**Hand-over after the visit to an assembly-machine builder**

They build small assembly cells and want an electric linear slide axis in place of air cylinders. It pushes tools out and back, and sometimes presses parts home. We expect 3,000 a year at a middle price.

**Work**
- Size 60, stroke 150 mm.
- Payload 10 kg, level or upright, with its centre up to 50 mm ahead of the front face.
- 250 N of thrust at up to 240 mm/s; 5 m/s² with the payload.
- Stops repeat within 0.02 mm.
- 5 million double strokes.

**Room**
- Axes stand side by side at a 62 mm pitch.
- At most 410 mm long when retracted, 110 mm high with its connectors, and 5 kg.
- Indoors, IP40.

**Connections**
- Tools bolt to the front on four M5 at 40 x 25 mm, or on top on M5 at 40 mm across and 25 mm along. The base plate has M5 at 40 mm across and 75 mm along. All three use 7 mm centring sleeves.
- Supply is 24 V, 127 W, and cannot take energy back. Their cables end in M12: T-coded with 4 pins for power, A-coded with 8 for signals.
- There is no cabinet room for drive electronics, and fitters must set the axis without a computer.
- Some cells feed sealing air through a G1/8 push-in fitting, 14 mm across flats.

**Our means**
We turn, mill, grind and assemble in house. Our suppliers cover sheet metal, welding, castings, forgings, sintered parts, plastics and rubber, profiles, gears, belts, motors, guides, bearings and circuit boards.

# The design

**1. What the load asks of the axis**
- I allow 1.3 kg for the moving parts. Upright, accelerating takes (10 + 1.3) x (9.81 + 5) = 167 N, so the 250 N of thrust governs.
- The overhang governs the guide. At full stroke the front face stands 212.5 mm ahead of the carriage's middle, which gives 98 N x (0.2125 + 0.05) m = 26 N m.
- 5 million double strokes are 1,500 km.

**2. The motor goes in line**
- Beside the slide, a 57 mm motor makes 117 mm, against a 62 mm pitch. Underneath, it adds 57 to the table's 84 mm height, against 110.
- In line, the axis is 60 mm wide and 369 mm long.
- The housing's 228.5 mm is the sum of guide bush 9, stroke 150, two buffers of 6, nut carrier 34 and bearing seat 23.5.

**3. A ball screw with 12 mm lead, and no reducer**
- A belt on a 20 mm pulley needs 250 N x 0.01 m = 2.5 N m, and so a reducer.
- A sliding screw at 45% efficiency needs 1.06 N m. A 5 mm lead needs 2,880 rpm, where a stepper has lost most of its torque.
- The 12 x 12 ball screw needs 250 x 0.012 / (2π x 0.9) = 0.53 N m at 1,200 rpm.
- Its life at 250 N is (4,600 / 250)³ = 6,200 million turns. The duty is 125 million.

**4. One long carriage under a moving rail**
- At full stroke only 77 mm of rail remains behind the housing's front. Two 40 mm carriages would not fit, so I use one size 15 carriage, 76 mm long.
- The 26 N m puts at least 26 / 0.054 = 480 N on each end of its steel block, rated 13.4 kN.
- The flanged carriage sits 6.5 mm deep in the housing and is screwed from above, so the drive can stay in.
- Rail and carriage each lie against one milled shoulder, with 0.3 mm free on the other side.
- The table is a deep aluminium channel. By its own bending, its front sags about 0.12 mm under the full overhang.

**5. Thrust on the centre line**
- The nut pushes a 25 x 22 mm stainless tube, which meets the yoke plate at the middle of the tool pattern. A centred push therefore puts no moment on the guide.
- The tube runs in an acetal bush in front, and the nut carrier on an acetal ring behind. Each has 0.1 mm of play.
- Flats on the rod's plug sit in a yoke pocket with 0.3 mm free on each side. The rod cannot turn, yet finds its own centre before its M6 screw is tightened.

**6. Surviving the end stops**
- Payload and slide bring 0.5 x 11.3 x 0.24² = 0.33 J, and the rotor, screw and coupling about 0.3 J more.
- A rubber ring on each side of the carrier takes this. I estimate 1.8 mm of squeeze at 1.4 kN.
- In front the blow passes through the guide bush into a 1.9 mm spring-steel cover, at 350 N for each of its four M3 screws. Behind, it lands on a steel washer ahead of the bearing.

**7. Holding the screw**
- A double-row 10 x 34 x 20 bearing, rated 13.4 kN, takes thrust both ways.
- Its retainer's flange stands 0.5 mm off the housing, so the lip always clamps. Four M3 at 0.8 N m give about 5.3 kN.
- The screw's free tip runs in an acetal bush inside the rod.

**8. A stepper with a very small air gap**
- A closed-loop 57 mm hybrid stepper turns the screw through a jaw coupling. I estimate 0.55 N m at 1,200 rpm and 0.86 N m at low speed. I limit the thrust to 375 N, which needs 0.80 N m.
- The rotor is 33.85 mm in a 34 mm bore, a gap of 0.075 mm. Both shields therefore centre on the stator by spigots, with bearing seats true to them within 0.02 mm.

**9. Electronics on the motor's back**
- The controller stands on the motor, behind the table's path. Three keys and a row of lamps set it, and the M12 plugs end at 96 mm.
- Lowering the payload at a steady 240 mm/s returns 11.3 x 9.81 x 0.24 x 0.9 = 24 W. Braking at 5 m/s² while lowering peaks at 167 x 0.24 x 0.9 = 36 W for about 0.05 s, and slowing the rotor, screw and coupling adds 2 x 0.3 / 0.05 = 12 W, which makes 48 W.
- A 33 ohm resistor would take 29² / 33 = 25 W, 23 W too little. The 15 ohm resistor on the motor's cover takes 29² / 15 = 56 W. It draws 1.9 A, so each of its legs has two leads and two 1 A contacts in the plug.
- The power stage heats a die-cast lid through two pads. I estimate 3.7 W at full current.
- Winding, encoder and resistor leads rise through the motor's rear shield into keyed plugs. No cable moves.

**10. Air port and weight**
- The G1/8 port opens into the bore behind the slide ring's path. The table's rear corner is cut back so that a fitting clears it. Without an air line, a sintered filter closes the port.
- Hollow chambers round the bore save about 500 mm² x 228.5 mm of aluminium, or 0.3 kg.

**Making 3,000 a year**
- *Housing, table, coupling housing:* extruded 6063, then milled and anodised. The housing's bore is extruded at 31.2 and opened to 32 mm.
- *Yoke plate:* milled from 6061 bar.
- *Rod and its plug, guide bush, slide ring, nut carrier, stop washer, retainer, coupling hubs, motor shaft:* turned. Rod and shaft are also ground.
- *Shields and lid:* die-cast A380, with draft and 0.4 mm left on machined faces.
- *Controller body, light guide, wiper, spider, tip bush:* injection moulded.
- *Keypad and buffers:* pressed rubber.
- *Front cover and motor cover:* laser-cut.
- *Controller gasket:* die-cut foam.
- *Two circuit boards:* etched and populated by a supplier.
- *Bought:* guide, screw and nut, bearings, motor core, connectors, fasteners.

**Assembly and service**
1. Screw the carriage into the housing. Build table and rail, and slide them on from the front.
2. Build screw, nut, carrier, rod and bearing on the bench. Insert them from the rear and fit the retainer.
3. Fit the guide bush, the front cover with its wiper, and the vent filter.
4. Dowel and screw the yoke plate to the table. Tighten the rod's screw last, retracted.
5. Add the first hub, spider and coupling housing.
6. Build motor and controller, clamp the second hub by gauge, mesh the jaws and fit four M4.

For service, the motor unit comes off by those four screws. The carriage's grease nipple is reached through the yoke plate when retracted.

**Check against the brief**
- *Stroke 150 mm:* met.
- *10 kg at 50 mm overhang:* strength isn't shown yet, as 480 N is only the least load on the guide. The carriage's moment ratings must be checked against the 26 N m. The sag, 0.12 mm from the table plus the guide's own give, is to be tested.
- *250 N at 240 mm/s:* to be tested. The estimated torque is only 4% over the need, the thinnest margin here, and leaves out the drag of wiper and seals. That drag must be added up before release, and a longer motor chosen if it takes more than the 4%.
- *5 m/s²:* to be tested. The load needs 167 N, and the rotor, screw and coupling 0.3 J / 5.8 mm = 52 N more.
- *Repeats within 0.02 mm:* to be tested.
- *5 million double strokes:* the screw meets it; guide, grease, acetal bushes and wiper to be tested.
- *62 mm pitch:* met, 60 mm.
- *Length, height:* met, 369 and 96 mm.
- *5 kg:* met, 4.2 kg planned and 4.4 kg at the highest estimate.
- *IP40:* missed at the guide, as a 1 mm wire can enter the 1.5 mm gap under the table, and the channel is also open at its rear end and, when extended, from below. Before release I must ask the buyer whether end seals on the carriage will do here, since bellows would cost length. Motor and controller are to be tested.
- *Tool, base, M12 and G1/8 connections:* met.
- *24 V, 127 W:* missed on paper, as 5.3 A for load and 0.3 A for logic make 134 W. The controller must hold the load rail to 4.99 A, and full load is then to be tested.
- *No energy returned:* not shown yet. The resistor takes 56 W, and braking while lowering peaks at 48 W, but the inlet's reverse-polarity MOSFET also conducts backwards. It needs a control that blocks this, and the resistor's heat under repeated lowering must be worked out.
- *No cabinet, no computer:* the first is met, with the controller on the motor. Setting by the keys is to be tested, also at 62 mm pitch, which leaves 20 mm beside them.
- *Middle price:* not costed.

Two more weak spots remain, and both stay open. There is no holding brake, so an upright load runs down when power goes, and brings up to 17 J to a buffer meant for 0.6 J. Before release, the screw needs a spring-applied brake that closes when the load supply is cut, within the 41 mm and 0.6 kg still free and on a share of the 127 W. Its place on the screw, its leads and its switching are still to be worked out, and the model doesn't have it. There is no safety input either, so an outside relay must cut the load supply. Whether the cells have one is a question for the buyer.

design.py (build123d, millimetres) builds the pieces and their assembly, and ends with product, the parts list, where each made piece names the folder of its shop programs. Its other words: bodies: what moves as one, the first standing still; joins: how the copies of a body hold; joints: a tree, each at 0 in the pose drawn; stops: copies that meet at the end of a range; couples: gears, screws, belts and cables; cables: drawn only; order: each copy with the way it comes from, and how far; show: about six seconds of the product at work; stands: false if it is held, hung or bolted down; mounted: what a wall, door or bench holds; carries: the load of its use; yearly: how many are made in a year; spec: the ratings, loads, sizes and flows of such a product; drives: what moves each axis; tools: tool points with their payload; unit: two parts of one bought reducer or screw; tolerances: datums, sizes and fits that matter, by piece. Part 1 of 3:

FILE: design.py
"""Electric mini slide, size 60, stroke 150: ball screw, ball guide, stepper motor with its own controller."""
import math
from collections import namedtuple

from build123d import *


# X runs from the yoke's face to the motor. Sections are given as (y, v), with v the height over the screw's axis.
STROKE, LEAD = 150, 12
AXIS_Z = 30
EDGE_R = 0.5  # corners of the extruded sections
PITCH = {2.5: 0.45, 3: 0.5, 4: 0.7, 5: 0.8, 6: 1}  # ISO 261 coarse
TAP_DRILL = {2.5: 2.05, 3: 2.5, 4: 3.3, 5: 4.2, 6: 5}
DRILL_POINT = 140

# A hole: kind is "drill", "ream", "tap" or "flat"; seat is a counterbore (diameter, depth); lead is the mouth's chamfer.
Bore = namedtuple("Bore", "kind d depth seat lead through", defaults=(None, 0, False))


def polar(r, angle):
    return r * math.cos(math.radians(angle)), r * math.sin(math.radians(angle))


def four(y, v):
    return [(a * y, b * v) for a, b in ((1, 1), (-1, 1), (-1, -1), (1, -1))]


# Yoke plate
YOKE_T, YOKE_W, YOKE_BOTTOM = 12, 59.4, -29
TOP, FLANK_FROM, FLANK_IN = 54, 45, 2  # yoke and table share the top face and the curved flanks
SLEEVE_D, SLEEVE_DEEP = 7, 1.6  # H7 seats for 7 mm centring sleeves
MOUNT_ACROSS, MOUNT_ALONG = 40, 25
YOKE_THREADS = four(MOUNT_ACROSS / 2, MOUNT_ALONG / 2) + [(s * MOUNT_ALONG / 2, MOUNT_ACROSS / 2) for s in (1, -1)]
YOKE_SEATS = [(0, s * MOUNT_ALONG / 2) for s in (1, -1)]
YOKE_SCREWS = [(s * 20, 48.2) for s in (1, -1)]
DOWELS = [(s * 23, 40) for s in (1, -1)]
GREASE_V = 27.5
SLEEVE_SEAT = Bore("flat", SLEEVE_D, SLEEVE_DEEP, lead=0.2)
YOKE_THREAD = Bore("tap", 5, YOKE_T, (SLEEVE_D, SLEEVE_DEEP), SLEEVE_SEAT.lead, True)
YOKE_SCREW_HOLE = Bore("drill", 4.5, YOKE_T, (8, 4.5), through=True)
ROD_SCREW_HOLE = Bore("drill", 6.6, YOKE_T, (11, 6.5), through=True)
GREASE_HOLE = Bore("drill", 6, YOKE_T, through=True)
DOWEL_D, DOWEL_L = 3, 10
YOKE_DOWEL_HOLE = Bore("ream", 3.03, 5.5, lead=0.3)
KEY_POCKET, KEY_POCKET_DEEP = (19.6, 26, 3.5), 1.5  # width, height, corner: holds the rod by its flats, and lets it centre itself

# Table
TABLE_L, TABLE_BOTTOM = 239.5, 31
CHANNEL_W, CHANNEL_TOP = 36, 44.5
FLANGE_WAY_W, FLANGE_WAY_TOP = 48.5, 33  # clears the carriage's flanges and screws
RAIL_SEAT = 47
CUTBACK_X, CUTBACK_Y, CUTBACK_ANGLE, CUTBACK_R = 194, 8.5, 20, 10
TABLE_FIRST = 16
SKIM, SKIM_L = 0.2, 2 * TABLE_FIRST + MOUNT_ALONG  # the mounting face is skimmed out of the extruded top, flush with the yoke
TABLE_THREADS = [(TABLE_FIRST + x, s * MOUNT_ACROSS / 2) for x in (0, MOUNT_ALONG) for s in (1, -1)]
TABLE_REAR_THREADS = [(TABLE_FIRST + STROKE, s * MOUNT_ACROSS / 2) for s in (1, -1)]
TABLE_SEATS = [(TABLE_FIRST + MOUNT_ALONG / 2, s * MOUNT_ACROSS / 2) for s in (1, -1)]
RAIL_FIRST, RAIL_PITCH = 19.5, 60
RAIL_SCREWS = [RAIL_FIRST + k * RAIL_PITCH for k in range(4)]
FLANK_HOLES_V = 36.5
MAGNET_XS, LUG_XS = (4.5, 4.5 + STROKE), (193.5, 223.5)
MAGNET_D, MAGNET_T = 5, 3
TABLE_THREAD = Bore("tap", 5, 7.5, lead=0.3)
RAIL_THREAD = Bore("tap", 4, TOP + SKIM - RAIL_SEAT, through=True)
TABLE_END_THREAD = Bore("tap", 4, 10)
TABLE_DOWEL_HOLE = Bore("ream", 2.98, 6, lead=0.3)
MAGNET_POCKET = Bore("flat", 5.1, MAGNET_T)
LUG_THREAD = Bore("tap", 3, 6)

# Ball guide, size 15, with one long flanged carriage
RAIL_L, RAIL_W, RAIL_H, RAIL_WAIST, RAIL_START = 238, 15, 15, 11, 1
RAIL_HOLE = Bore("drill", 4.5, RAIL_H, (7.5, 5.3), through=True)
GUIDE_H, CARRIAGE_GAP = 24, 3.3
CARRIAGE_L, CARRIAGE_BLOCK, CARRIAGE_W, CARRIAGE_FLANGE_W, CARRIAGE_FLANGE_T = 76, 54, 34, 47, 8
CARRIAGE_HOLES, CARRIAGE_GRIP, NIPPLE_STUD = four(15, 19), 5.2, 4  # 30 x 38; the grip is the flange under a screw's head
CARRIAGE_HOLE = Bore("drill", 4.5, GUIDE_H, (7.5, GUIDE_H - CARRIAGE_GRIP), through=True)
DATUM_PLAY = 0.3  # rail and carriage each lie against a shoulder on the keys' side, and the far side stands clear
RAIL_SEAT_W = RAIL_W + DATUM_PLAY

# Housing
HOUSING_X, HOUSING_L, BODY_W, HOUSING_TOP = 24, 228.5, 60, 29.5
GROOVES = [(3.5, 8.5, 2), (-26.2, -22.4, 2.5)]  # from v, to v, depth: sensor bracket and mounting clamps
BORE_D, RAW_BORE_D, BORE_WALL_R = 32, 31.2, 19.5  # bored to H8 from the extruded size
CHAMBER_IN, CHAMBER_BOTTOM, CHAMBER_TOP, CHAMBER_WALL, CHAMBER_R = 18.5, -18, 10.5, 2.6, 1.5
KEEL_W, KEEL_BOTTOM = 14, -25.5  # the chamber under the bore
POCKET_L, POCKET_W, POCKET_R, POCKET_FLOOR = 79, 34, 3.5, RAIL_SEAT - GUIDE_H
FLANGE_POCKET_L, FLANGE_POCKET_W = CARRIAGE_BLOCK + 2 * POCKET_R, CARRIAGE_FLANGE_W + DATUM_PLAY  # its near side aligns the carriage
CARRIAGE_X, CARRIAGE_THREAD = 38.5, Bore("tap", 4, 8.5)
CARRIAGE_SCREWS = [(CARRIAGE_X + x, y) for x, y in CARRIAGE_HOLES]
FOOT_THREADS = [(CARRIAGE_X + k * STROKE / 2, s * MOUNT_ACROSS / 2) for k in range(3) for s in (1, -1)]
FOOT_THREAD = Bore("tap", 5, 8.5, (SLEEVE_D, SLEEVE_DEEP), SLEEVE_SEAT.lead)
COVER_SCREWS = four(24.5, 23.5)
COVER_THREAD = Bore("tap", 3, 7.2)
COLLAR_SEAT = Bore("flat", 36, 3.5, lead=0.4)
BEARING_SEAT = Bore("flat", 34, 23.5, lead=0.5)  # H7
RETAINER_SCREWS, RETAINER_THREAD = four(14.5, 14.5), Bore("tap", 3, 7.5)
KIT_SCREWS, KIT_THREAD = four(14, 24), Bore("tap", 4, 9.5)
VENT_X, VENT_Y, VENT_WAY_Y = 198.5, 18, 15.2  # a push-in fitting of 14 across flats clears the table
VENT_THREAD_D, VENT_PITCH, VENT_THREAD_L, VENT_CORE, VENT_STUB = 9.73, 0.907, 9.5, Bore("flat", 8.8, 11.5), 5  # G1/8 port to ISO 16030
VENT_WAY = Bore("drill", 3, 13.5)  # from the port's floor to the bore, behind the slide ring's way

# Front cover, wiper and guide bush
COVER_T, COVER_W, COVER_TOP, COVER_BOTTOM, COVER_HOLE, COVER_SCREW_HOLE = 1.9, 59.6, 29.3, -26.8, 28.5, 3.4
NIPPLE_NOTCH = (7, 5.5)
WIPER_D, WIPER_T = 42, 1.5
WIPER_BEAD_D, WIPER_BEAD_T, WIPER_BORE, WIPER_LIP = 30, 1.2, 25.6, 24.5
BUSH_L, BUSH_D, BUSH_BORE, BUSH_COLLAR_D, BUSH_COLLAR_L, BUSH_RECESS = 9, 31.95, 25.1, 35.7, 3.4, (30.6, 1.4)
DRAFT, ROOT_R = math.tan(math.radians(0.6)), 0.5  # moulded pieces

# Rod and what rides on it
ROD_D, ROD_BORE, FINE, ROD_THREAD_L = 25, 22, 1, 10  # M25x1 outside at the carrier
PLUG_D, PLUG_L, PLUG_HEAD, PLUG_FLATS, PLUG_FLATS_L = 22.25, 17, 7, 19, 6
PLUG_SEAT_D, PLUG_SEAT_L = 22.3, 11  # the plug is bonded in
RELIEF_W = 2
BUFFER_D, BUFFER_BORE, BUFFER_T = 29, 24.3, 6  # 90 Shore A; fills 63% of its room, and takes 0.6 J and the motor's thrust in 1.8 mm at 1.4 kN
CARRIER_D, CARRIER_SEAT_D, SOCKET_L, SLEEVE_BORE, CARRIER_FLATS, CARRIER_FLATS_L = 31, 28, 8, 25.1, 28, 12
RING_L, RING_D, RING_BORE, RING_SLIT = 13, 31.9, 28.05, 25.4 / 16
RING_LIP, RING_LIP_L, RING_GROOVE_W = 0.5, 2.5, 2.65  # the slit ring's lip snaps into a groove of the carrier
RING_MAGNET, MAGNET_GAP = (31, 28.1, 4), 0.3  # the gap keeps the stop's blows off the magnet
CARRIER_SEAT_L = RING_L + MAGNET_GAP + RING_MAGNET[2]
NUT_D, NUT_L, NOSE_D, NOSE_L = 25, 21.5, 20, 8  # nose M20x1

# Ball screw 12 x 12 and its bearings
SCREW_D, TIP_D, TIP_L, JOURNAL_D, DRIVE_D, DRIVE_L = 12, 6, 10, 10, 8, 11.5
SHOULDER_D, SHOULDER_L, SCREW_KEY, SCREW_KEY_L = 15, 1.5, 4, 5  # a hexagon key in the drive end holds the screw against the locknut
TRACK_R, TRACK_OUT, TRACK_STARTS = 1.25, 0.3, 2  # the balls' middles run 0.3 outside the screw
CLIP_GROOVE, CLIP_T = 4, 0.7  # DIN 6799
TIP_BUSH_D, TIP_BUSH_L, TIP_BUSH_BORE, TIP_BUSH_WALL, TIP_VENT_D, TIP_PLAY = 21.7, 7.7, 6.2, 2, 2.5, 0.25
FIXED_D, FIXED_W, FIXED_INNER_D, FIXED_BALLS = 34, 20, 19, (2, 5.5)  # rows, and the balls' diameter
LOCKNUT_D, LOCKNUT_L = 18, 8  # M10x1
RETAINER_D, RETAINER_T, RETAINER_BORE, RETAINER_LIP_D = 47.96, 4, 26, 33.94
STOP_T, STOP_BORE = 2, 26  # the steel washer is the outer ring's shoulder and the rear stop
RETAINER_GAP = 0.5
RETAINER_LIP = BEARING_SEAT.depth - STOP_T - FIXED_W + RETAINER_GAP
RETAINER_HOLE = Bore("drill", 3.4, RETAINER_T, through=True)

# Coupling kit
KIT_L, KIT_H, KIT_R = 44.5, 59, 0.8
KIT_BORE, KIT_ROOM = 37.4, Bore("flat", 47.5, 30.5)
KIT_FRONT_PILOT, KIT_REAR_PILOT = Bore("flat", 48, 5, lead=0.4), Bore("flat", 38.1, KIT_L - KIT_ROOM.depth, lead=0.4)  # H7
KIT_SCREW_HOLE = Bore("drill", 4.5, KIT_L, (8, 12.5), through=True)
MOTOR_SCREWS, MOTOR_THREAD = four(47.14 / 2, 47.14 / 2), Bore("tap", 4, 13)  # NEMA 23
PRY_OFFSET, PRY_W, PRY_L, PRY_DEEP = 10, 7, 5, 0.8  # notches for levering the motor off
HUB_D, HUB_T, JAW_L, JAW_GAP, JAW_ROOT_D, JAW_ANGLE, JAWS = 30, 11.5, 10.5, 11.5, 17, 36, (30, 150, 270)
HUB_SETTING, SLIT_W, CLAMP_V, CLAMP_SEAT, CLAMP_HEAD_D, CLAMP_HOLE_D = 15, 1, 9, 4, 7.5, 4.5
SPIDER_D, SPIDER_RING_D, SPIDER_BORE, SPIDER_T, SPIDER_SQUEEZE = 29.6, 16.4, 10, 10.5, 0.6  # squeeze in degrees
# The screw's hub butts on the locknut; the motor's is clamped against a gauge, its jaws' roots 15 from the flange.
JAW_LEAD, LEG_LEAD = 1.5, 1.2  # chamfers that turn the hubs into mesh when the motor is pushed on

# Motor, frame 57
MOTOR_W, MOTOR_ARM, HOLLOW_R, ARM_R = 56.6, 18.5, 5, 1
FLANGE_T, FLANGE_R, FRONT_L, STACK_L, REAR_L, MOTOR_COVER_T = 4.5, 3, 10.5, 32.5, 26.4, 2.66
PILOT_D, PILOT_L = 38.06, 1.6  # NEMA 23
CAST_DRAFT, CORE_DRAFT = math.tan(math.radians(1)), math.tan(math.radians(2))
CAST_STOCK = 0.4  # on the faces that are machined
ROOM_D, SPIGOT_D, SPIGOT_L, BOSS_D = 47, 49.99, 1, 28  # the spigots centre the rotor in the stator's bore
BALL_D, BALL_W, BALL_INNER_D, SHAFT_D, MOTOR_BALLS = 22, 7, 12.5, 8, (1, 4)  # bearing 608
FRONT_FLOOR, FRONT_SEAT, FRONT_HOLE_D = 3, 0.5, 17
REAR_FLOOR, REAR_WEB, REAR_SEAT, REAR_LIP, REAR_HOLE_D = 5.5, 3, 3, 2, 14
WAVE_GAP, WAVE_H = 1.2, 1.5  # the wave washer is higher than its gap, and preloads both motor bearings
POST_Y, POST_D, POST_TOP, POST_THREAD = 15, 6, 18.5, Bore("tap", 2.5, 5.5)
NOTCH_W, REAR_NOTCH = 9, 19  # ways for the leads
TIES = four(24, 13.5)
FLANGE_HOLE = Bore("drill", 4.5, FLANGE_T, through=True)
TIE_HOLE, TIE_THREAD, MOTOR_COVER_THREAD = Bore("drill", 3.4, FRONT_L, (6, 4.2), through=True), Bore("tap", 3, 7.5), Bore("tap", 3, 6.5)
COUNTERSINK_D = 6.72  # ISO 10642 M3
TOP_XS, TOP_Y, TOP_THREAD = (4.5, 21), 14, Bore("tap", 3, 6)  # the controller's screws
STATOR_BORE, SLOT_D, POLE_W, SHOE_T, SLOT_MOUTH, RECESS = 34, 46.4, 7, 1.8, 2, (50, 1.2)
TOOTH_SLOT = 1.3  # between the teeth of a pole
COIL_W, COIL_FROM, COIL_TO, COIL_END = 13.6, 19, 22, 4  # 14 turns of 0.8 wire on each pole, four poles in series
ROTOR_D, ROTOR_BORE, ROTOR_L, ROTOR_TEETH, TOOTH_H, ROTOR_MAGNET = 33.85, 11, 30.5, 50, 0.9, (32, 2.5)
SHAFT_OUT, SHAFT_TAIL, SHAFT_MIDDLE_D, SHAFT_SEAT_D, SHAFT_END_D = 20.6, 12, 11.035, 8.006, 7.99
ROTOR_LAND, ROTOR_RELIEF_D = 5, 12  # each cup grips on a short land, and the magnet stands clear of the shaft
SENSOR_MAGNET, MAGNET_CUP = (6, 2.5), Bore("flat", 6.1, 2)
BOARD_T = 1.6
ENCODER_BOARD, ENCODER_HOLE_D, ENCODER_SOCKET_V = (38, 22, 5), 2.7, 6  # width, height, corner
RESISTOR, RESISTOR_HOLE, RESISTOR_V, RESISTOR_LEGS, RESISTOR_LEG_L = (10.4, 16.3, 3.2), 3.2, -15, 5.08, 4  # brake resistor, TO-220, on the inside of the cover
MOTOR_COVER_HOLES = [*TIES, (0, RESISTOR_V)]

# Controller; its places are given from its own middle
BOX_X, BOX_L, BOX_W, BOX_R, BOX_H, BOX_DRAFT, WALL = 336.75, 63.5, 42, 2, 13.7, 3, 2
GASKET_T, GASKET_FROM, GASKET_TO, GASKET_W = 1.5, -2, 30.9, 21
BOX_FOOT_D, BOX_FOOT_H, FRONT_FEET_X = 6.5, 1, -22  # the feet leave the foam squeezed by a third
LIMITER, LIMITER_HOLE_D = (4.5, 3.2, WALL + BOX_FOOT_H), 4.4  # brass sleeves in the feet take the screws' force
LID_SCREWS, CORNER_BOSS_D, PILOT_HOLE_D = four(29, 18.25), 5.2, 2.2
WINDOWS = [(5.5, 7.5, 15), (24.75, 6, 11)]  # x, length, width: for the motor's and the encoder's plug
BOARD_BOSS, BOARD_BOSS_D, BOARD_PILOT_D, REST_Y, REST = (-25.75, -1.5), 4.6, 1.85, 8, (3, 1.2)
STANDOFF_L, STANDOFF_STUD, STANDOFF_AF = 6, 8, 5.5
KEY_XS, KEY_WS, KEY_H, KEY_Z, KEY_PROUD = (-20.5, -9.65, 1.2), (7.6, 9.4, 7.6), 7, 6.1, 0.3
KEY_PLAY, LINK_LAMP_X, LINK_LAMP_D = 0.25, 14, 1.8
KEY_WEB, KEY_RIM, KEY_NUB = 0.6, 1, (2, 0.8)
KEY_POST_XS, KEY_POST_W, KEY_POST_T, KEY_POST_LEAD, LAMP_POST = (-25.2, -15.5, -3.8), 1, 2, 1.2, (7.5, 1.2)  # the board's edge clamps these posts to the wall
KEY_RIB_Y, KEY_RIB = -16.65, (1.4, 2, 1.6)  # ribs on the floor clamp the posts' feet
LID_H, LID_STEP, LID_DRAFT, LID_CHAMFER = 6.5, 5.5, 2, 0.8
RAMP_AT, RAMP_CREST_R, RAMP_FOOT_R = (25.25, 9), 12.5, 23
LID_POCKET_R, LID_POCKET_DEEP, LID_HOLE_D = 2.7, 2.3, 2.9
M12_X, M12_Y, M12_SEAT = 19.25, 11, (16, 1)
M12_STUB_D, M12_STUB_L, M12_COLLAR = 14, 5.5, (18, 7)  # the plugs' shells screw into the lid, M14x1
LAMP_XS, LAMP_Y, LAMP_D = [-24.25 + 5 * k for k in range(6)], -11.3, 3
BAR_X, BAR_Y, BAR_L, BAR_W, BAR_STEPS = -12.5, -16.8, 20, 2.4, 10
GUIDE_T, GUIDE_RIM, GUIDE_PLAY, GUIDE_DROP, BAR_LED_Y = 1.5, 0.25, 0.15, 5.6, -16.15
GUIDE_ARM, BAR_SLIT, BAR_FACE = 1, 0.8, 0.8
BRIDGE_X, BRIDGE_Y, BRIDGE_PITCH, BRIDGE = -17.6, 10.2, 4, (3.3, 3.3, 0.8)  # four MOSFETs a phase: A on the board, B under it
BRIDGE_XS, GATE_DRIVER = [BRIDGE_X + (k - 1.5) * BRIDGE_PITCH for k in range(4)], (-3.4, 11.8)
PAD, PAD_SQUEEZE, SINK = (13, 5, 2), 0.25, (12, 4.4)
PADS = [(BRIDGE_X, BRIDGE_Y, BRIDGE[2]), (*GATE_DRIVER, 0)]  # on the upper bridge, and on the board over the gate driver
EARTH_AT, EARTH_SPRING, EARTH_SQUEEZE = (11.1, 9), (5, 2, 0.15), 0.5  # length, width, strip: presses under the power plug's collar
LID_RIBS, LID_RIB = [(-1, 10), (-1, -5), (1, 0)], (1.8, 3, 1.5, 0.3)  # end and y; thickness, width, reach below the rim, play
MAIN_BOARD, BOARD_CORNER_R, BOARD_SLOT, BOSS_HOLE_D, BOARD_HOLE_D = (58, 35.4), 3.6, (4, 8.5, 13), 2.4, 3.2
KEY_NOTCH = (6.5, -17)  # the board stands back from the keys
BRAKE_NOTCH = (4.4, 5)  # depth and width, in the rear edge, for the brake resistor's leads
SWITCH_Y, MOTOR_SOCKET_X, ENCODER_SOCKET_X, BRAKE_SOCKET_X = -15.05, -18.75, 12.5, 19.4
PEG_X, PEG_Y, PEG_D = 7.18, 3.75, 1.7  # Nano-Fit socket
M12_D, M12_FLANGE_D, M12_OUT, M12_BORE, INSERT_D, M12_DEEP = 12, 15.8, 11, 9.3, 9, 9.5  # M12x1, EN 61076-2
INSERT_FOOT, SEAL_GROOVE, SEAL_CORD, SEAL_DOWN = (13, 2), (10.6, 1.3), 1, 3.5
M12_KEY = 180  # the pins are listed from 1 on, by their angle from the key, which lies between pins 1 and 2
POWER_PINS = [polar(5.8 / 2, M12_KEY + a) for a in (-45, 45, 135, 225)]  # T-coded, EN 61076-2-111
LOGIC_PINS = [polar(5.5 / 2, M12_KEY + a) for a in (-33, 33, 90, 135, 180, 225, 270)] + [(0, 0)]  # A-coded, EN 61076-2-101
POWER_PIN_D, LOGIC_PIN_D, PIN_PLAY, PLUG_GRIP = 1.5, 0.8, 0.2, 0.06

# Places along the product
TABLE_X = YOKE_T
HOUSING_END = HOUSING_X + HOUSING_L
STOP_X = HOUSING_END - BEARING_SEAT.depth
FIXED_X = STOP_X + STOP_T
CARRIER_X = HOUSING_X + BUSH_L + STROKE + BUFFER_T
CARRIER_L = STOP_X - BUFFER_T - CARRIER_X
ROD_PLUG_X = YOKE_T - KEY_POCKET_DEEP
ROD_X = ROD_PLUG_X + PLUG_HEAD
ROD_L = CARRIER_X + SOCKET_L - ROD_X
TRACK_X = ROD_PLUG_X + PLUG_L + 2 + TIP_L
TRACK_L = FIXED_X - TRACK_X
MOTOR_X = HOUSING_END + KIT_L
JAW_X = MOTOR_X - HUB_SETTING - JAW_GAP
STACK_X = MOTOR_X + FRONT_L
REAR_X = STACK_X + STACK_L
SHAFT_STEP = SHAFT_OUT + FRONT_SEAT + BALL_W
SHAFT_MIDDLE_L = REAR_X + REAR_SEAT - (MOTOR_X + FRONT_SEAT + BALL_W)
SHAFT_L = SHAFT_STEP + SHAFT_MIDDLE_L + SHAFT_TAIL
BOX_Z = AXIS_Z + MOTOR_W / 2 + BOX_FOOT_H
BOX_SCREWS = [(REAR_X + x - BOX_X, s * TOP_Y) for x in TOP_XS for s in (1, -1)]
BOARD_Z = BOX_Z + WALL + STANDOFF_L
BOARD_TOP = BOARD_Z + BOARD_T
LID_Z = BOX_Z + BOX_H
M12_FLANGE_TOP = LID_Z + LID_H + LID_STEP - BOARD_TOP
SINK_Z = BOARD_TOP + (1 - PAD_SQUEEZE) * PAD[2] - LID_Z
EARTH_H = M12_FLANGE_TOP - M12_COLLAR[1] + EARTH_SQUEEZE

LOW = (Align.CENTER, Align.CENTER, Align.MIN)
HIGH = (Align.CENTER, Align.CENTER, Align.MAX)
AHEAD = (Align.MIN, Align.CENTER, Align.CENTER)


def half_section(points, plane=Plane.XY):
    """Half the section of a round piece: (x, radius), or (radius, z) on Plane.XZ."""
    with BuildSketch(plane) as half:
        with BuildLine():
            Polyline(*points, close=True)
        make_face()
    return half.sketch


def drilled_depth(hole):
    """How far the drill's full diameter goes: past a blind thread by two pitches, past a reamer by 1."""
    return hole.depth + (0 if hole.through else {"tap": 2 * PITCH.get(hole.d, 0), "ream": 1}.get(hole.kind, 0))


def drill_size(hole):
    return {"tap": TAP_DRILL.get(hole.d), "ream": round(hole.d - 0.2, 1)}.get(hole.kind, hole.d)


def point_length(d):
    return d / 2 / math.tan(math.radians(DRILL_POINT / 2))


def cut_holes(hole, places, outward):
    """Sinks the hole into the part at each place; outward is the normal of the face that it enters."""
    mouth, core, end = (hole.seat or (hole.d,))[0] / 2, drill_size(hole), drilled_depth(hole)
    wall = [(0, 0), (mouth + hole.lead, 0)] + [(mouth, -hole.lead)] * bool(hole.lead)
    if hole.seat:
        wall += [(mouth, -hole.seat[1]), (hole.d / 2, -hole.seat[1])]
    wall += [(hole.d / 2, -hole.depth)]
    if end > hole.depth:
        wall += [(core / 2, -hole.depth), (core / 2, -end)]
    wall += [(0, -end - (0 if hole.through or hole.kind == "flat" else point_length(core)))]
    cutter = Solid.revolve(half_section(wall, Plane.XZ).face(), 360, Axis.Z)
    with Locations(*[Plane(at, z_dir=outward) for at in places]):
        add(cutter, mode=Mode.SUBTRACT)


def on_end(x, spots):
    return [(x, y, v) for y, v in spots]


def on_level(z, spots):
    return [(x, y, z) for x, y in spots]


def ring_section(outer, bore, length, start=0):
    return half_section([(start, bore / 2), (start + length, bore / 2), (start + length, outer / 2), (start, outer / 2)])


def sector(inner, outer, middle, angle):
    """A slice of a ring, for the coupling's jaws and legs."""
    with BuildSketch() as piece:
        Polygon((0, 0), polar(outer, middle - angle / 2), polar(outer, middle + angle / 2), align=None)
        Circle(outer / 2, mode=Mode.INTERSECT)
        Circle(inner / 2, mode=Mode.SUBTRACT)
    return piece.sketch


# ---------------------------------------------------------------- slide

def flanked_section(bottom):
    """The outline that yoke and table share."""
    side = YOKE_W / 2
    with BuildSketch() as outline:
        with BuildLine():
            Polyline((0, bottom), (side, bottom), (side, FLANK_FROM))
            TangentArc((side, FLANK_FROM), (side - FLANK_IN, TOP), tangent=(0, 1))
            Line((side - FLANK_IN, TOP), (0, TOP))
            mirror(about=Plane.YZ)
        make_face()
    return outline.sketch


def make_yoke_plate():
    with BuildPart() as yoke:
        extrude(Plane.YZ * flanked_section(YOKE_BOTTOM), amount=YOKE_T, dir=(1, 0, 0))
        cut_holes(YOKE_THREAD, on_end(0, YOKE_THREADS), (-1, 0, 0))
        cut_holes(SLEEVE_SEAT, on_end(0, YOKE_SEATS), (-1, 0, 0))
        cut_holes(YOKE_SCREW_HOLE, on_end(0, YOKE_SCREWS), (-1, 0, 0))
        cut_holes(ROD_SCREW_HOLE, [(0, 0, 0)], (-1, 0, 0))
        cut_holes(GREASE_HOLE, [(0, 0, GREASE_V)], (-1, 0, 0))
        cut_holes(YOKE_DOWEL_HOLE, on_end(YOKE_T, DOWELS), (1, 0, 0))
        with BuildSketch(Plane.YZ.offset(YOKE_T)):
            RectangleRounded(*KEY_POCKET)
        extrude(amount=-KEY_POCKET_DEEP, mode=Mode.SUBTRACT)
    return yoke.part


def table_section():
    with BuildSketch() as section:
        add(flanked_section(TABLE_BOTTOM))
        with Locations((0, TOP)):
            Rectangle(YOKE_W - 2 * FLANK_IN, SKIM, align=(Align.CENTER, Align.MIN))
        for width, top in ((CHANNEL_W, CHANNEL_TOP), (FLANGE_WAY_W, FLANGE_WAY_TOP)):
            Rectangle(width, 2 * top, mode=Mode.SUBTRACT)
        fillet([p for p in section.vertices() if p.Y < FLANK_FROM - 0.1], EDGE_R)
    return section.sketch


def cutback_outline():
    """The far rear corner that is taken off the table, to clear the air port."""
    far, end = YOKE_W, TABLE_L + YOKE_W
    with BuildSketch() as corner:
        Polygon((CUTBACK_X, CUTBACK_Y), (end, CUTBACK_Y), (end, far), (CUTBACK_X - (far - CUTBACK_Y) * math.tan(math.radians(CUTBACK_ANGLE)), far), align=None)
        fillet(corner.vertices().group_by(Axis.Y)[0].sort_by(Axis.X)[0], CUTBACK_R)
    return corner.sketch


def make_table():
    with BuildPart() as table:
        extrude(Plane.YZ * table_section(), amount=TABLE_L, dir=(1, 0, 0))
        with Locations((0, DATUM_PLAY / 2, RAIL_SEAT)):
            Box(TABLE_L, RAIL_SEAT_W, RAIL_H, align=(Align.MIN, Align.CENTER, Align.MAX), mode=Mode.SUBTRACT)
        with Locations((0, 0, TOP)):
            Box(SKIM_L, YOKE_W, SKIM, align=(Align.MIN, Align.CENTER, Align.MIN), mode=Mode.SUBTRACT)
        extrude(cutback_outline(), amount=TOP + SKIM, dir=(0, 0, 1), mode=Mode.SUBTRACT)
        cut_holes(TABLE_THREAD, on_level(TOP, TABLE_THREADS) + on_level(TOP + SKIM, TABLE_REAR_THREADS), (0, 0, 1))
        cut_holes(SLEEVE_SEAT, on_level(TOP, TABLE_SEATS), (0, 0, 1))
        cut_holes(RAIL_THREAD, [(x, 0, RAIL_SEAT) for x in RAIL_SCREWS], (0, 0, -1))
        cut_holes(TABLE_END_THREAD, on_end(0, YOKE_SCREWS), (-1, 0, 0))
        cut_holes(TABLE_DOWEL_HOLE, on_end(0, DOWELS), (-1, 0, 0))
        cut_holes(MAGNET_POCKET, [(x, -YOKE_W / 2, FLANK_HOLES_V) for x in MAGNET_XS], (0, -1, 0))
        cut_holes(LUG_THREAD, [(x, -YOKE_W / 2, FLANK_HOLES_V) for x in LUG_XS], (0, -1, 0))
    return table.part


def groove_outlines():
    with BuildSketch() as grooves:
        for low, high, depth in GROOVES:
            with Locations((BODY_W / 2, (low + high) / 2), (-BODY_W / 2, (low + high) / 2)):
                Rectangle(2 * depth, high - low)
    return grooves.sketch


def housing_section():
    outer, web = BODY_W / 2 - CHAMBER_WALL, CHAMBER_WALL / 2
    with BuildSketch() as chambers:
        for start, end, side in ((CHAMBER_BOTTOM, -web, outer), (web, CHAMBER_TOP, outer - GROOVES[0][2])):
            with Locations(*[(s * (CHAMBER_IN + side) / 2, (start + end) / 2) for s in (1, -1)]):
                Rectangle(side - CHAMBER_IN, end - start)
        with Locations((0, KEEL_BOTTOM)):
            Rectangle(KEEL_W, -KEEL_BOTTOM, align=(Align.CENTER, Align.MIN))
        Circle(BORE_WALL_R, mode=Mode.SUBTRACT)
        fillet(chambers.vertices(), CHAMBER_R / 2)
    with BuildSketch() as section:
        with Locations((0, -AXIS_Z)):
            Rectangle(BODY_W, AXIS_Z + HOUSING_TOP, align=(Align.CENTER, Align.MIN))
        add(groove_outlines(), mode=Mode.SUBTRACT)
        fillet(section.vertices(), EDGE_R)
        Circle(RAW_BORE_D / 2, mode=Mode.SUBTRACT)
        add(chambers.sketch, mode=Mode.SUBTRACT)
    return section.sketch


def make_housing():
    with BuildPart() as housing:
        extrude(Plane.YZ * housing_section(), amount=HOUSING_L, dir=(1, 0, 0))
        cut_holes(Bore("flat", BORE_D, HOUSING_L), [(0, 0, 0)], (-1, 0, 0))
        with BuildSketch(Plane.XY.offset(POCKET_FLOOR)):  # the carriage's pocket, open to the front
            RectangleRounded(2 * POCKET_L, POCKET_W, POCKET_R)
            with Locations((CARRIAGE_X, DATUM_PLAY / 2)):
                RectangleRounded(FLANGE_POCKET_L, FLANGE_POCKET_W, POCKET_R)
        extrude(amount=HOUSING_TOP, mode=Mode.SUBTRACT)
        cut_holes(CARRIAGE_THREAD, on_level(POCKET_FLOOR, CARRIAGE_SCREWS), (0, 0, 1))
        cut_holes(FOOT_THREAD, on_level(-AXIS_Z, FOOT_THREADS), (0, 0, -1))
        cut_holes(COLLAR_SEAT, [(0, 0, 0)], (-1, 0, 0))
        cut_holes(COVER_THREAD, on_end(0, COVER_SCREWS), (-1, 0, 0))
        cut_holes(BEARING_SEAT, [(HOUSING_L, 0, 0)], (1, 0, 0))
        cut_holes(RETAINER_THREAD, on_end(HOUSING_L, RETAINER_SCREWS), (1, 0, 0))
        cut_holes(KIT_THREAD, on_end(HOUSING_L, KIT_SCREWS), (1, 0, 0))
        for hole in (Bore("flat", VENT_THREAD_D, VENT_THREAD_L), VENT_CORE):  # air port G1/8
            cut_holes(hole, [(VENT_X, VENT_Y, HOUSING_TOP)], (0, 0, 1))
        cut_holes(VENT_WAY, [(VENT_X, VENT_WAY_Y, HOUSING_TOP - VENT_CORE.depth)], (0, 0, 1))
    return housing.part


def make_front_cover():
    with BuildPart() as cover:
        with BuildSketch():
            with Locations((0, COVER_BOTTOM)):
                Rectangle(COVER_W, COVER_TOP - COVER_BOTTOM, align=(Align.CENTER, Align.MIN))
            add(groove_outlines(), mode=Mode.SUBTRACT)
            with Locations((BODY_W / 2, COVER_BOTTOM), (-BODY_W / 2, COVER_BOTTOM)):
                Rectangle(2 * GROOVES[1][2], 2, mode=Mode.SUBTRACT)
            with Locations((0, COVER_TOP)):
                Rectangle(NIPPLE_NOTCH[0], 2 * NIPPLE_NOTCH[1], mode=Mode.SUBTRACT)
            fillet(vertices(), EDGE_R)
            Circle(COVER_HOLE / 2, mode=Mode.SUBTRACT)
            with Locations(*COVER_SCREWS):
                Circle(COVER_SCREW_HOLE / 2, mode=Mode.SUBTRACT)
        extrude(amount=COVER_T)
    return cover.part


def make_wiper():
    """The flange lies before the cover, the bead snaps in behind it; x = 0 is the cover's face."""
    neck, back = COVER_HOLE / 2, COVER_T + WIPER_BEAD_T
    with BuildPart() as wiper:
        revolve(half_section([(0, WIPER_D / 2), (-WIPER_T + 0.4, WIPER_D / 2), (-WIPER_T, WIPER_D / 2 - 0.4), (-WIPER_T, WIPER_LIP / 2), (-WIPER_T + 0.4, WIPER_LIP / 2),
                              (0, WIPER_BORE / 2), (back, WIPER_BORE / 2), (back, neck), (COVER_T + 0.4, WIPER_BEAD_D / 2), (COVER_T, WIPER_BEAD_D / 2), (COVER_T, neck), (0, neck)]), Axis.X)
    return wiper.part


def make_guide_bush():
    collar, (recess_d, recess), r, bore = BUSH_COLLAR_L, BUSH_RECESS, BUSH_D / 2, BUSH_BORE / 2
    with BuildPart() as bush:
        revolve(half_section([(0, recess_d / 2), (0, BUSH_COLLAR_D / 2), (collar, BUSH_COLLAR_D / 2), (collar, r), (BUSH_L - 0.5, r), (BUSH_L, r - 0.5),
                              (BUSH_L, bore + 0.4), (BUSH_L - 0.4, bore), (recess, bore), (recess, recess_d / 2)]), Axis.X)
    return bush.part


def make_rod():
    r, bore, seat = ROD_D / 2, ROD_BORE / 2, PLUG_SEAT_D / 2
    with BuildPart() as rod:
        revolve(half_section([(0, seat + 0.3), (0, r), (ROD_L - 0.5, r), (ROD_L, r - 0.5), (ROD_L, bore + 0.3), (ROD_L - 0.3, bore),
                              (PLUG_SEAT_L + 0.3, bore), (PLUG_SEAT_L, seat), (0.3, seat)]), Axis.X)
    return rod.part


def make_rod_plug():
    r = PLUG_D / 2
    with BuildPart() as plug:
        revolve(half_section([(0, 0), (0, ROD_D / 2 - 0.5), (0.5, ROD_D / 2), (PLUG_HEAD, ROD_D / 2), (PLUG_HEAD, r), (PLUG_L - 0.5, r), (PLUG_L, r - 0.5), (PLUG_L, 0)]), Axis.X)
        with Locations(*[(0, s * (PLUG_FLATS + ROD_D) / 2, 0) for s in (1, -1)]):  # spanner flats
            Box(PLUG_FLATS_L, ROD_D, ROD_D, align=AHEAD, mode=Mode.SUBTRACT)
        cut_holes(Bore("tap", 6, PLUG_L, through=True), [(0, 0, 0)], (-1, 0, 0))
    return plug.part


def make_buffer():
    with BuildPart() as buffer:
        Cylinder(BUFFER_D / 2, BUFFER_T, align=LOW)
        Hole(BUFFER_BORE / 2)
    return buffer.part


def make_nut_carrier():
    seat, relief, nut = CARRIER_SEAT_L, ROD_D / 2 + 0.15, SOCKET_L + NOSE_L
    with BuildPart() as carrier:
        revolve(half_section([(0, ROD_D / 2), (0, CARRIER_SEAT_D / 2 - 0.3), (0.3, CARRIER_SEAT_D / 2), (seat, CARRIER_SEAT_D / 2), (seat, CARRIER_D / 2),
                              (CARRIER_L - 0.3, CARRIER_D / 2), (CARRIER_L, CARRIER_D / 2 - 0.3), (CARRIER_L, SLEEVE_BORE / 2 + 0.3), (CARRIER_L - 0.3, SLEEVE_BORE / 2),
                              (nut, SLEEVE_BORE / 2), (nut, NOSE_D / 2), (SOCKET_L, NOSE_D / 2), (SOCKET_L, relief), (SOCKET_L - RELIEF_W, relief), (SOCKET_L - RELIEF_W, ROD_D / 2)]), Axis.X)
        revolve(ring_section(CARRIER_D, CARRIER_SEAT_D - 2 * RING_LIP, RING_GROOVE_W, RING_L - (RING_LIP_L + RING_GROOVE_W) / 2), Axis.X, mode=Mode.SUBTRACT)
        with Locations(*[(CARRIER_L - CARRIER_FLATS_L, s * (CARRIER_FLATS + CARRIER_D) / 2, 0) for s in (1, -1)]):  # spanner flats
            Box(CARRIER_FLATS_L, CARRIER_D, CARRIER_D, align=AHEAD, mode=Mode.SUBTRACT)
    return carrier.part


def make_slide_ring():
    r, bore, lip = RING_D / 2, RING_BORE / 2, RING_BORE / 2 - RING_LIP
    with BuildPart() as ring:
        revolve(half_section([(0, bore), (0, r - 0.4), (0.4, r), (RING_L - 0.4, r), (RING_L, r - 0.4), (RING_L, lip + 0.3), (RING_L - 0.3, lip),
                              (RING_L - RING_LIP_L, lip), (RING_L - RING_LIP_L, bore)]), Axis.X)
        Box(RING_L, RING_SLIT, RING_D, align=(Align.MIN, Align.CENTER, Align.MIN), mode=Mode.SUBTRACT)
    return ring.part


def make_tip_bush():
    """Hub, web and rim; three holes let the air in the rod pass."""
    hub, rim, taper = TIP_BUSH_BORE / 2 + TIP_BUSH_WALL, TIP_BUSH_D / 2 - TIP_BUSH_WALL, TIP_BUSH_L * DRAFT
    with BuildPart() as bush:
        revolve(half_section([(0, TIP_BUSH_BORE / 2), (0, TIP_BUSH_D / 2 - taper - 0.4), (0.4, TIP_BUSH_D / 2 - taper), (TIP_BUSH_L, TIP_BUSH_D / 2), (TIP_BUSH_L, rim + taper), (TIP_BUSH_WALL, rim),
                              (TIP_BUSH_WALL, hub), (TIP_BUSH_L, hub - taper), (TIP_BUSH_L, TIP_BUSH_BORE / 2 + taper)]), Axis.X)
        fillet(bush.edges().filter_by(GeomType.CIRCLE).filter_by_position(Axis.X, TIP_BUSH_WALL - 0.1, TIP_BUSH_WALL + 0.1), ROOT_R)
        with BuildSketch(Plane.YZ):
            with PolarLocations((hub + rim) / 2, 3):
                Circle(TIP_VENT_D / 2)
        extrude(amount=TIP_BUSH_WALL, mode=Mode.SUBTRACT)
    return bush.part


def make_stop_washer():
    with BuildPart() as washer:
        revolve(ring_section(RETAINER_LIP_D, STOP_BORE, STOP_T), Axis.X)
    return washer.part


def make_bearing_retainer():
    r, lip, bore = RETAINER_D / 2, RETAINER_LIP_D / 2, RETAINER_BORE / 2
    with BuildPart() as retainer:
        revolve(half_section([(-RETAINER_LIP, bore), (-RETAINER_LIP, lip - 0.3), (-RETAINER_LIP + 0.3, lip), (0, lip), (0, r), (RETAINER_T - 0.5, r), (RETAINER_T, r - 0.5), (RETAINER_T, bore)]), Axis.X)
        cut_holes(RETAINER_HOLE, on_end(RETAINER_T, RETAINER_SCREWS), (1, 0, 0))
    return retainer.part


# ---------------------------------------------------------------- coupling kit

def coupling_section():
    with BuildSketch() as section:
        RectangleRounded(BODY_W, KIT_H, KIT_R)
        Circle(KIT_BORE / 2, mode=Mode.SUBTRACT)
    return section.sketch


def pry_notches():
    """Middle, size across and size up of each notch in the face toward the motor."""
    return [((s * BODY_W / 2, s * PRY_OFFSET), 2 * PRY_L, PRY_W) for s in (1, -1)] + [((-s * PRY_OFFSET, s * KIT_H / 2), PRY_W, 2 * PRY_L) for s in (1, -1)]


def make_coupling_housing():
    with BuildPart() as kit:
        extrude(Plane.YZ * coupling_section(), amount=KIT_L, dir=(1, 0, 0))
        cut_holes(KIT_ROOM, [(0, 0, 0)], (-1, 0, 0))
        cut_holes(KIT_FRONT_PILOT, [(0, 0, 0)], (-1, 0, 0))
        cut_holes(KIT_REAR_PILOT, [(KIT_L, 0, 0)], (1, 0, 0))
        cut_holes(KIT_SCREW_HOLE, on_end(KIT_L, KIT_SCREWS), (1, 0, 0))
        cut_holes(MOTOR_THREAD, on_end(KIT_L, MOTOR_SCREWS), (1, 0, 0))
        with BuildSketch(Plane.YZ.offset(KIT_L)):
            for middle, across, up in pry_notches():
                with Locations(middle):
                    RectangleRounded(across, up, PRY_W / 2 - 1)
        extrude(amount=-PRY_DEEP, mode=Mode.SUBTRACT)
    return kit.part


def make_coupling_hub():
    with BuildPart() as hub:
        revolve(half_section([(0, DRIVE_D / 2 + 0.4), (0, HUB_D / 2 - 0.4), (0.4, HUB_D / 2), (HUB_T, HUB_D / 2), (HUB_T, DRIVE_D / 2), (0.4, DRIVE_D / 2)]), Axis.X)
        with BuildSketch(Plane.YZ.offset(HUB_T)):
            for middle in JAWS:
                add(sector(JAW_ROOT_D, HUB_D, middle, JAW_ANGLE))
        extrude(amount=JAW_L)
        chamfer(hub.edges().filter_by(GeomType.LINE).group_by(Axis.X)[-1], JAW_LEAD)
        Box(HUB_T, SLIT_W, HUB_D, align=(Align.MIN, Align.CENTER, Align.MIN), mode=Mode.SUBTRACT)
        cut_holes(Bore("drill", CLAMP_HOLE_D, HUB_D / 2, (CLAMP_HEAD_D, HUB_D / 2 - CLAMP_SEAT), through=True), [(HUB_T / 2, -HUB_D / 2, CLAMP_V)], (0, -1, 0))
        cut_holes(Bore("tap", 4, HUB_D / 2, through=True), [(HUB_T / 2, 0, CLAMP_V)], (0, -1, 0))
    return hub.part


def make_spider():
    with BuildPart() as spider:
        with BuildSketch(Plane.YZ):
            for k in range(2 * len(JAWS)):
                add(sector(SPIDER_RING_D - 1, SPIDER_D, 60 * k, 60 - JAW_ANGLE + SPIDER_SQUEEZE))
        extrude(amount=SPIDER_T)
        chamfer(spider.edges().filter_by(GeomType.LINE) - spider.edges().filter_by(Axis.X), LEG_LEAD)
        revolve(ring_section(SPIDER_RING_D, SPIDER_BORE, SPIDER_T), Axis.X)
    return spider.part


# ---------------------------------------------------------------- motor

def motor_section(inset=0, top=None):
    """The frame's square with a hollow round each corner screw, drawn in by inset; its top face stands top over the frame's size."""
    side, arm = MOTOR_W / 2 - inset, MOTOR_ARM - inset
    high = side if top is None else MOTOR_W / 2 + top
    with BuildSketch() as section:
        Polygon((side, -arm), (side, arm), (arm, arm), (arm, high), (-arm, high), (-arm, arm), (-side, arm), (-side, -arm), (-arm, -arm), (-arm, -side), (arm, -side), (arm, -arm), align=None)
        fillet([p for p in section.vertices() if max(abs(p.X), abs(p.Y)) > arm + 1], ARM_R)
        fillet([p for p in section.vertices() if max(abs(p.X), abs(p.Y)) < arm + 1], HOLLOW_R + inset)
    return section.sketch


def flange_section(inset=0):
    with BuildSketch() as section:
        RectangleRounded(MOTOR_W - 2 * inset, MOTOR_W - 2 * inset, FLANGE_R - inset)
    return section.sketch


def front_shield_body(stock=0):
    """The front shield without its holes; with stock on the fitting faces it is the casting, which parts behind the flange."""
    boss_top, end = FRONT_SEAT + BALL_W - 0.5, FRONT_L + SPIGOT_L
    taper = CORE_DRAFT * bool(stock)
    with BuildPart() as shield:
        loft([Plane.YZ.offset(-stock) * flange_section((FLANGE_T + stock) * CAST_DRAFT), Plane.YZ.offset(FLANGE_T) * flange_section()])
        loft([Plane.YZ.offset(FLANGE_T) * motor_section(), Plane.YZ.offset(FRONT_L + stock) * motor_section((FRONT_L + stock - FLANGE_T) * CAST_DRAFT)])
        revolve(half_section([(-PILOT_L, 0), (-PILOT_L, PILOT_D / 2 + stock - 0.3 * (not stock)), (-PILOT_L + 0.3, PILOT_D / 2 + stock), (0, PILOT_D / 2 + stock + taper * PILOT_L), (0, 0)]), Axis.X)
        revolve(half_section([(FRONT_L, 0), (FRONT_L, SPIGOT_D / 2 + stock + taper), (end, SPIGOT_D / 2 + stock), (end, 0)]), Axis.X)
        revolve(half_section([(end, 0), (end, ROOM_D / 2 + (end - FRONT_FLOOR) * CORE_DRAFT), (FRONT_FLOOR + 1, ROOM_D / 2), (FRONT_FLOOR, ROOM_D / 2 - 1), (FRONT_FLOOR, BOSS_D / 2 + 1),
                              (FRONT_FLOOR + 1, BOSS_D / 2), (boss_top, BOSS_D / 2 - 0.15), (boss_top, BALL_D / 2 - stock + 0.3 * (not stock)), (boss_top - 0.3, BALL_D / 2 - stock),
                              (FRONT_SEAT + stock, BALL_D / 2 - stock - taper * BALL_W), (FRONT_SEAT + stock, FRONT_HOLE_D / 2), (-PILOT_L, FRONT_HOLE_D / 2 - 0.15), (-PILOT_L, 0)]), Axis.X, mode=Mode.SUBTRACT)
    return shield.part


def make_front_shield():
    with BuildPart() as shield:
        add(front_shield_body())
        cut_holes(FLANGE_HOLE, on_end(0, MOTOR_SCREWS), (-1, 0, 0))
        cut_holes(TIE_HOLE, on_end(0, TIES), (-1, 0, 0))
    return shield.part


def rear_rooms(stock=0):
    """What is hollow in the rear shield: from the front the winding's room and the bearing's seat, from behind the encoder's room; each has a notch for its leads."""
    taper, lip = CORE_DRAFT * bool(stock), REAR_SEAT + BALL_W + WAVE_GAP
    web, back = REAR_FLOOR + REAR_WEB, lip + REAR_LIP
    with BuildPart() as front:
        revolve(half_section([(-SPIGOT_L, 0), (-SPIGOT_L, ROOM_D / 2 + (REAR_FLOOR + SPIGOT_L) * CORE_DRAFT), (REAR_FLOOR - 1, ROOM_D / 2), (REAR_FLOOR, ROOM_D / 2 - 1), (REAR_FLOOR, BOSS_D / 2 + 1),
                              (REAR_FLOOR - 1, BOSS_D / 2), (REAR_SEAT, BOSS_D / 2 - 0.1), (REAR_SEAT, BALL_D / 2 - stock + 0.3 * (not stock)), (REAR_SEAT + 0.3, BALL_D / 2 - stock),
                              (lip - stock, BALL_D / 2 - stock - taper * BALL_W), (lip - stock, REAR_HOLE_D / 2), (back, REAR_HOLE_D / 2 - 0.15), (back, 0)]), Axis.X)
        with BuildSketch(Plane.XY.offset(BOSS_D / 2 + 2)):
            Polygon((-SPIGOT_L, -NOTCH_W / 2 - 0.3), (REAR_FLOOR, -NOTCH_W / 2), (REAR_FLOOR, NOTCH_W / 2), (-SPIGOT_L, NOTCH_W / 2 + 0.3), align=None)
        extrude(amount=MOTOR_W / 2 + stock - BOSS_D / 2 - 2 + REAR_L * CAST_DRAFT)
    with BuildPart() as rear:
        revolve(half_section([(back, 0), (back, BOSS_D / 2 - 0.2), (web + 1, BOSS_D / 2), (web, BOSS_D / 2 + 1), (web, ROOM_D / 2 - 1.5), (web + 1, ROOM_D / 2 - 0.5),
                              (REAR_L, ROOM_D / 2 - 0.5 + (REAR_L - web) * CORE_DRAFT), (REAR_L, 0)]), Axis.X)
        with Locations(*[Plane.YZ.offset(web).shift_origin((web, s * POST_Y, 0)) for s in (1, -1)]):
            Cone(POST_D / 2 + (POST_TOP - web) * CORE_DRAFT, POST_D / 2, POST_TOP - web, align=LOW, mode=Mode.SUBTRACT)
        with BuildSketch(Plane.XY.offset(BOSS_D / 2 + 2)):
            Polygon((REAR_NOTCH, -NOTCH_W / 2), (REAR_L, -NOTCH_W / 2 - 0.3), (REAR_L, NOTCH_W / 2 + 0.3), (REAR_NOTCH, NOTCH_W / 2), align=None)
        extrude(amount=MOTOR_W / 2 + stock - BOSS_D / 2 - 2 + REAR_L * CAST_DRAFT)
    return front.part, rear.part

def rear_shield_body(stock=0):
    """The rear shield without its holes; with stock on the fitting faces it is the casting, which parts at the stator's face."""
    drop = REAR_L * CAST_DRAFT
    with BuildPart() as shield:
        loft([Plane.YZ.offset(-stock) * motor_section(-stock * CAST_DRAFT, CAST_STOCK + drop), Plane.YZ.offset(REAR_L) * motor_section(drop, CAST_STOCK)])
        if not stock:
            split(bisect_by=Plane.XY.offset(MOTOR_W / 2), keep=Keep.BOTTOM)
        revolve(half_section([(0, 0), (0, SPIGOT_D / 2 + stock + CORE_DRAFT * bool(stock)), (-SPIGOT_L, SPIGOT_D / 2 + stock), (-SPIGOT_L, 0)]), Axis.X)
        for room in rear_rooms(stock):
            add(room, mode=Mode.SUBTRACT)
    return shield.part


def make_rear_shield():
    with BuildPart() as shield:
        add(rear_shield_body())
        cut_holes(TIE_THREAD, on_end(0, TIES), (-1, 0, 0))
        cut_holes(MOTOR_COVER_THREAD, on_end(REAR_L, TIES), (1, 0, 0))
        cut_holes(POST_THREAD, [(POST_TOP, s * POST_Y, 0) for s in (1, -1)], (1, 0, 0))
        cut_holes(TOP_THREAD, [(x, s * TOP_Y, MOTOR_W / 2) for x in TOP_XS for s in (1, -1)], (0, 0, 1))
    return shield.part


def make_motor_cover():
    with BuildPart() as cover:
        extrude(motor_section(REAR_L * CAST_DRAFT, 0), amount=MOTOR_COVER_T, dir=(0, 0, 1))
        with Locations(*on_level(MOTOR_COVER_T, MOTOR_COVER_HOLES)):
            CounterSinkHole(TIE_HOLE.d / 2, COUNTERSINK_D / 2, counter_sink_angle=90)
    return cover.part


def make_motor_shaft():
    end, seat, middle, step = SHAFT_END_D / 2, SHAFT_SEAT_D / 2, SHAFT_MIDDLE_D / 2, SHAFT_STEP + SHAFT_MIDDLE_L
    with BuildPart() as shaft:
        revolve(half_section([(0, 0), (0, end - 0.5), (0.5, end), (SHAFT_OUT, end), (SHAFT_OUT, seat), (SHAFT_STEP, seat), (SHAFT_STEP, middle - 0.3), (SHAFT_STEP + 0.3, middle),
                              (step - 0.3, middle), (step, middle - 0.3), (step, seat), (SHAFT_L - 0.3, seat), (SHAFT_L, seat - 0.3), (SHAFT_L, 0)]), Axis.X)
        cut_holes(MAGNET_CUP, [(SHAFT_L, 0, 0)], (1, 0, 0))
    return shaft.part


def make_encoder_board():
    with BuildPart() as board:
        with BuildSketch():
            RectangleRounded(*ENCODER_BOARD)
            with Locations((POST_Y, 0), (-POST_Y, 0)):
                Circle(ENCODER_HOLE_D / 2, mode=Mode.SUBTRACT)
        extrude(amount=BOARD_T)
    return board.part


# ---------------------------------------------------------------- controller

def box_outline(z, inset):
    with BuildSketch(Plane.XY.offset(z)) as outline:
        RectangleRounded(BOX_L - 2 * inset, BOX_W - 2 * inset, max(BOX_R - inset, 1))
    return outline.sketch


def box_inset(z):
    return (BOX_H - z) * math.tan(math.radians(BOX_DRAFT))


def window_outlines():
    with BuildSketch() as windows:
        for x, length, width in WINDOWS:
            with Locations((x, 0)):
                RectangleRounded(length, width, 1.5)
    return windows.sketch


def key_outlines(play):
    """Left, edit and right key and the link lamp, about the keys' middle line; the outer keys end in a half round."""
    with BuildSketch() as keys:
        for x, width, way in zip(KEY_XS, KEY_WS, (-1, 0, 1)):
            with BuildSketch(mode=Mode.PRIVATE) as key:
                RectangleRounded(width + 2 * play, KEY_H + 2 * play, 0.4 + play)
                if way:
                    with Locations((way * width, 0)):
                        Rectangle(width + KEY_H, 2 * KEY_H, mode=Mode.SUBTRACT)
                    with Locations((way * (width - KEY_H) / 2, 0)):
                        Circle(KEY_H / 2 + play)
            with Locations((x, 0)):
                add(key.sketch)
        with Locations((LINK_LAMP_X, 0)):
            Circle(LINK_LAMP_D / 2 + play)
    return keys.sketch


def make_controller_gasket():
    with BuildPart() as gasket:
        with BuildSketch():
            with Locations(((GASKET_FROM + GASKET_TO) / 2, 0)):
                RectangleRounded(GASKET_TO - GASKET_FROM, GASKET_W, 1.5)
            add(window_outlines(), mode=Mode.SUBTRACT)
        extrude(amount=GASKET_T)
    return gasket.part


def body_room():
    """The inside of the controller's body, with the holes in its floor and bosses."""
    rest_top, lean = WALL + STANDOFF_L, math.tan(math.radians(1))
    with BuildPart() as room:
        loft([box_outline(WALL, WALL + box_inset(WALL)), box_outline(BOX_H, WALL)])
        fillet(room.edges().group_by(Axis.Z)[0], ROOT_R)
        with Locations(*on_level(WALL, LID_SCREWS)):
            Cone(CORNER_BOSS_D / 2 + (BOX_H - WALL) * lean, CORNER_BOSS_D / 2, BOX_H - WALL, align=LOW, mode=Mode.SUBTRACT)
        with Locations((*BOARD_BOSS, WALL)):
            Cone(BOARD_BOSS_D / 2 + STANDOFF_L * lean, BOARD_BOSS_D / 2, STANDOFF_L, align=LOW, mode=Mode.SUBTRACT)
        with BuildSketch(Plane.XY.offset(rest_top)):  # ribs that carry the board under the plugs
            with Locations(*[(BOX_L / 2 - WALL, s * REST_Y) for s in (1, -1)]):
                Rectangle(2 * REST[0], REST[1])
        extrude(amount=-STANDOFF_L, taper=-1, mode=Mode.SUBTRACT)
        with Locations(*[(x, KEY_RIB_Y, WALL) for x in KEY_POST_XS]):
            Box(*KEY_RIB, align=(Align.CENTER, Align.MIN, Align.MIN), mode=Mode.SUBTRACT)
        with Locations(*on_level(BOX_H, LID_SCREWS)):
            Cone(PILOT_HOLE_D / 2 - 0.08, PILOT_HOLE_D / 2, BOX_H - WALL - 1, align=HIGH)
        with Locations((*BOARD_BOSS, rest_top)):
            Cylinder(BOARD_PILOT_D / 2, STANDOFF_L, align=HIGH)
        extrude(window_outlines(), amount=WALL, dir=(0, 0, 1))
        with Locations(*on_level(WALL, BOX_SCREWS)):
            Cylinder(LIMITER_HOLE_D / 2, WALL + BOX_FOOT_H, align=HIGH)
    return room.part


def body_outside():
    with BuildPart() as outside:
        loft([box_outline(0, box_inset(0)), box_outline(BOX_H, 0)])
        with Locations(*BOX_SCREWS):
            Cylinder(BOX_FOOT_D / 2, BOX_FOOT_H, align=HIGH)
        with Locations(*[(FRONT_FEET_X, s * TOP_Y) for s in (1, -1)]):
            Cylinder(WALL / 2, BOX_FOOT_H, align=HIGH)
    return outside.part


def key_windows():
    with BuildPart() as windows:
        extrude(Plane.XZ.shift_origin((0, 0, KEY_Z)).offset(BOX_W / 2 - 2 * WALL) * key_outlines(KEY_PLAY), amount=3 * WALL, dir=(0, -1, 0))
    return windows.part


def make_controller_body():
    with BuildPart() as body:
        add(body_outside())
        add(body_room(), mode=Mode.SUBTRACT)
        add(key_windows(), mode=Mode.SUBTRACT)
    return body.part


def make_keypad():
    """z = 0 lies on the inside of the wall; the keys stand out toward +z, and a nub behind each presses its switch. The web between the clamped posts returns them."""
    left, right = KEY_POST_XS[0] - KEY_POST_W / 2, LINK_LAMP_X + LINK_LAMP_D / 2 + KEY_RIM
    bottom, top = -KEY_H / 2, KEY_H / 2 + KEY_PLAY + KEY_RIM
    with BuildPart() as keypad:
        with BuildSketch():
            with Locations(((left + right) / 2, (bottom + top) / 2)):
                Rectangle(right - left, top - bottom)
            fillet(vertices().group_by(Axis.X)[-1], 1)
        extrude(amount=-KEY_WEB)
        for x, thick in [*[(x, KEY_POST_T) for x in KEY_POST_XS], LAMP_POST]:
            with BuildSketch(Plane.YZ.offset(x)):
                Polygon((bottom, -thick), (top - KEY_POST_LEAD, -thick), (top, -KEY_WEB), (bottom, -KEY_WEB), align=None)
            extrude(amount=KEY_POST_W / 2, both=True)
        with Locations(*[(x, 0, -KEY_WEB) for x in KEY_XS]):
            Cylinder(KEY_NUB[0] / 2, KEY_NUB[1], align=HIGH)
        extrude(key_outlines(0), amount=WALL + KEY_PROUD, dir=(0, 0, 1))
    return keypad.part


def m12_pins():
    """Place and diameter of the pins: power on the far side, logic on the keys' side."""
    return [((M12_X + x, M12_Y + y), POWER_PIN_D) for x, y in POWER_PINS] + [((M12_X + x, -M12_Y + y), LOGIC_PIN_D) for x, y in LOGIC_PINS]
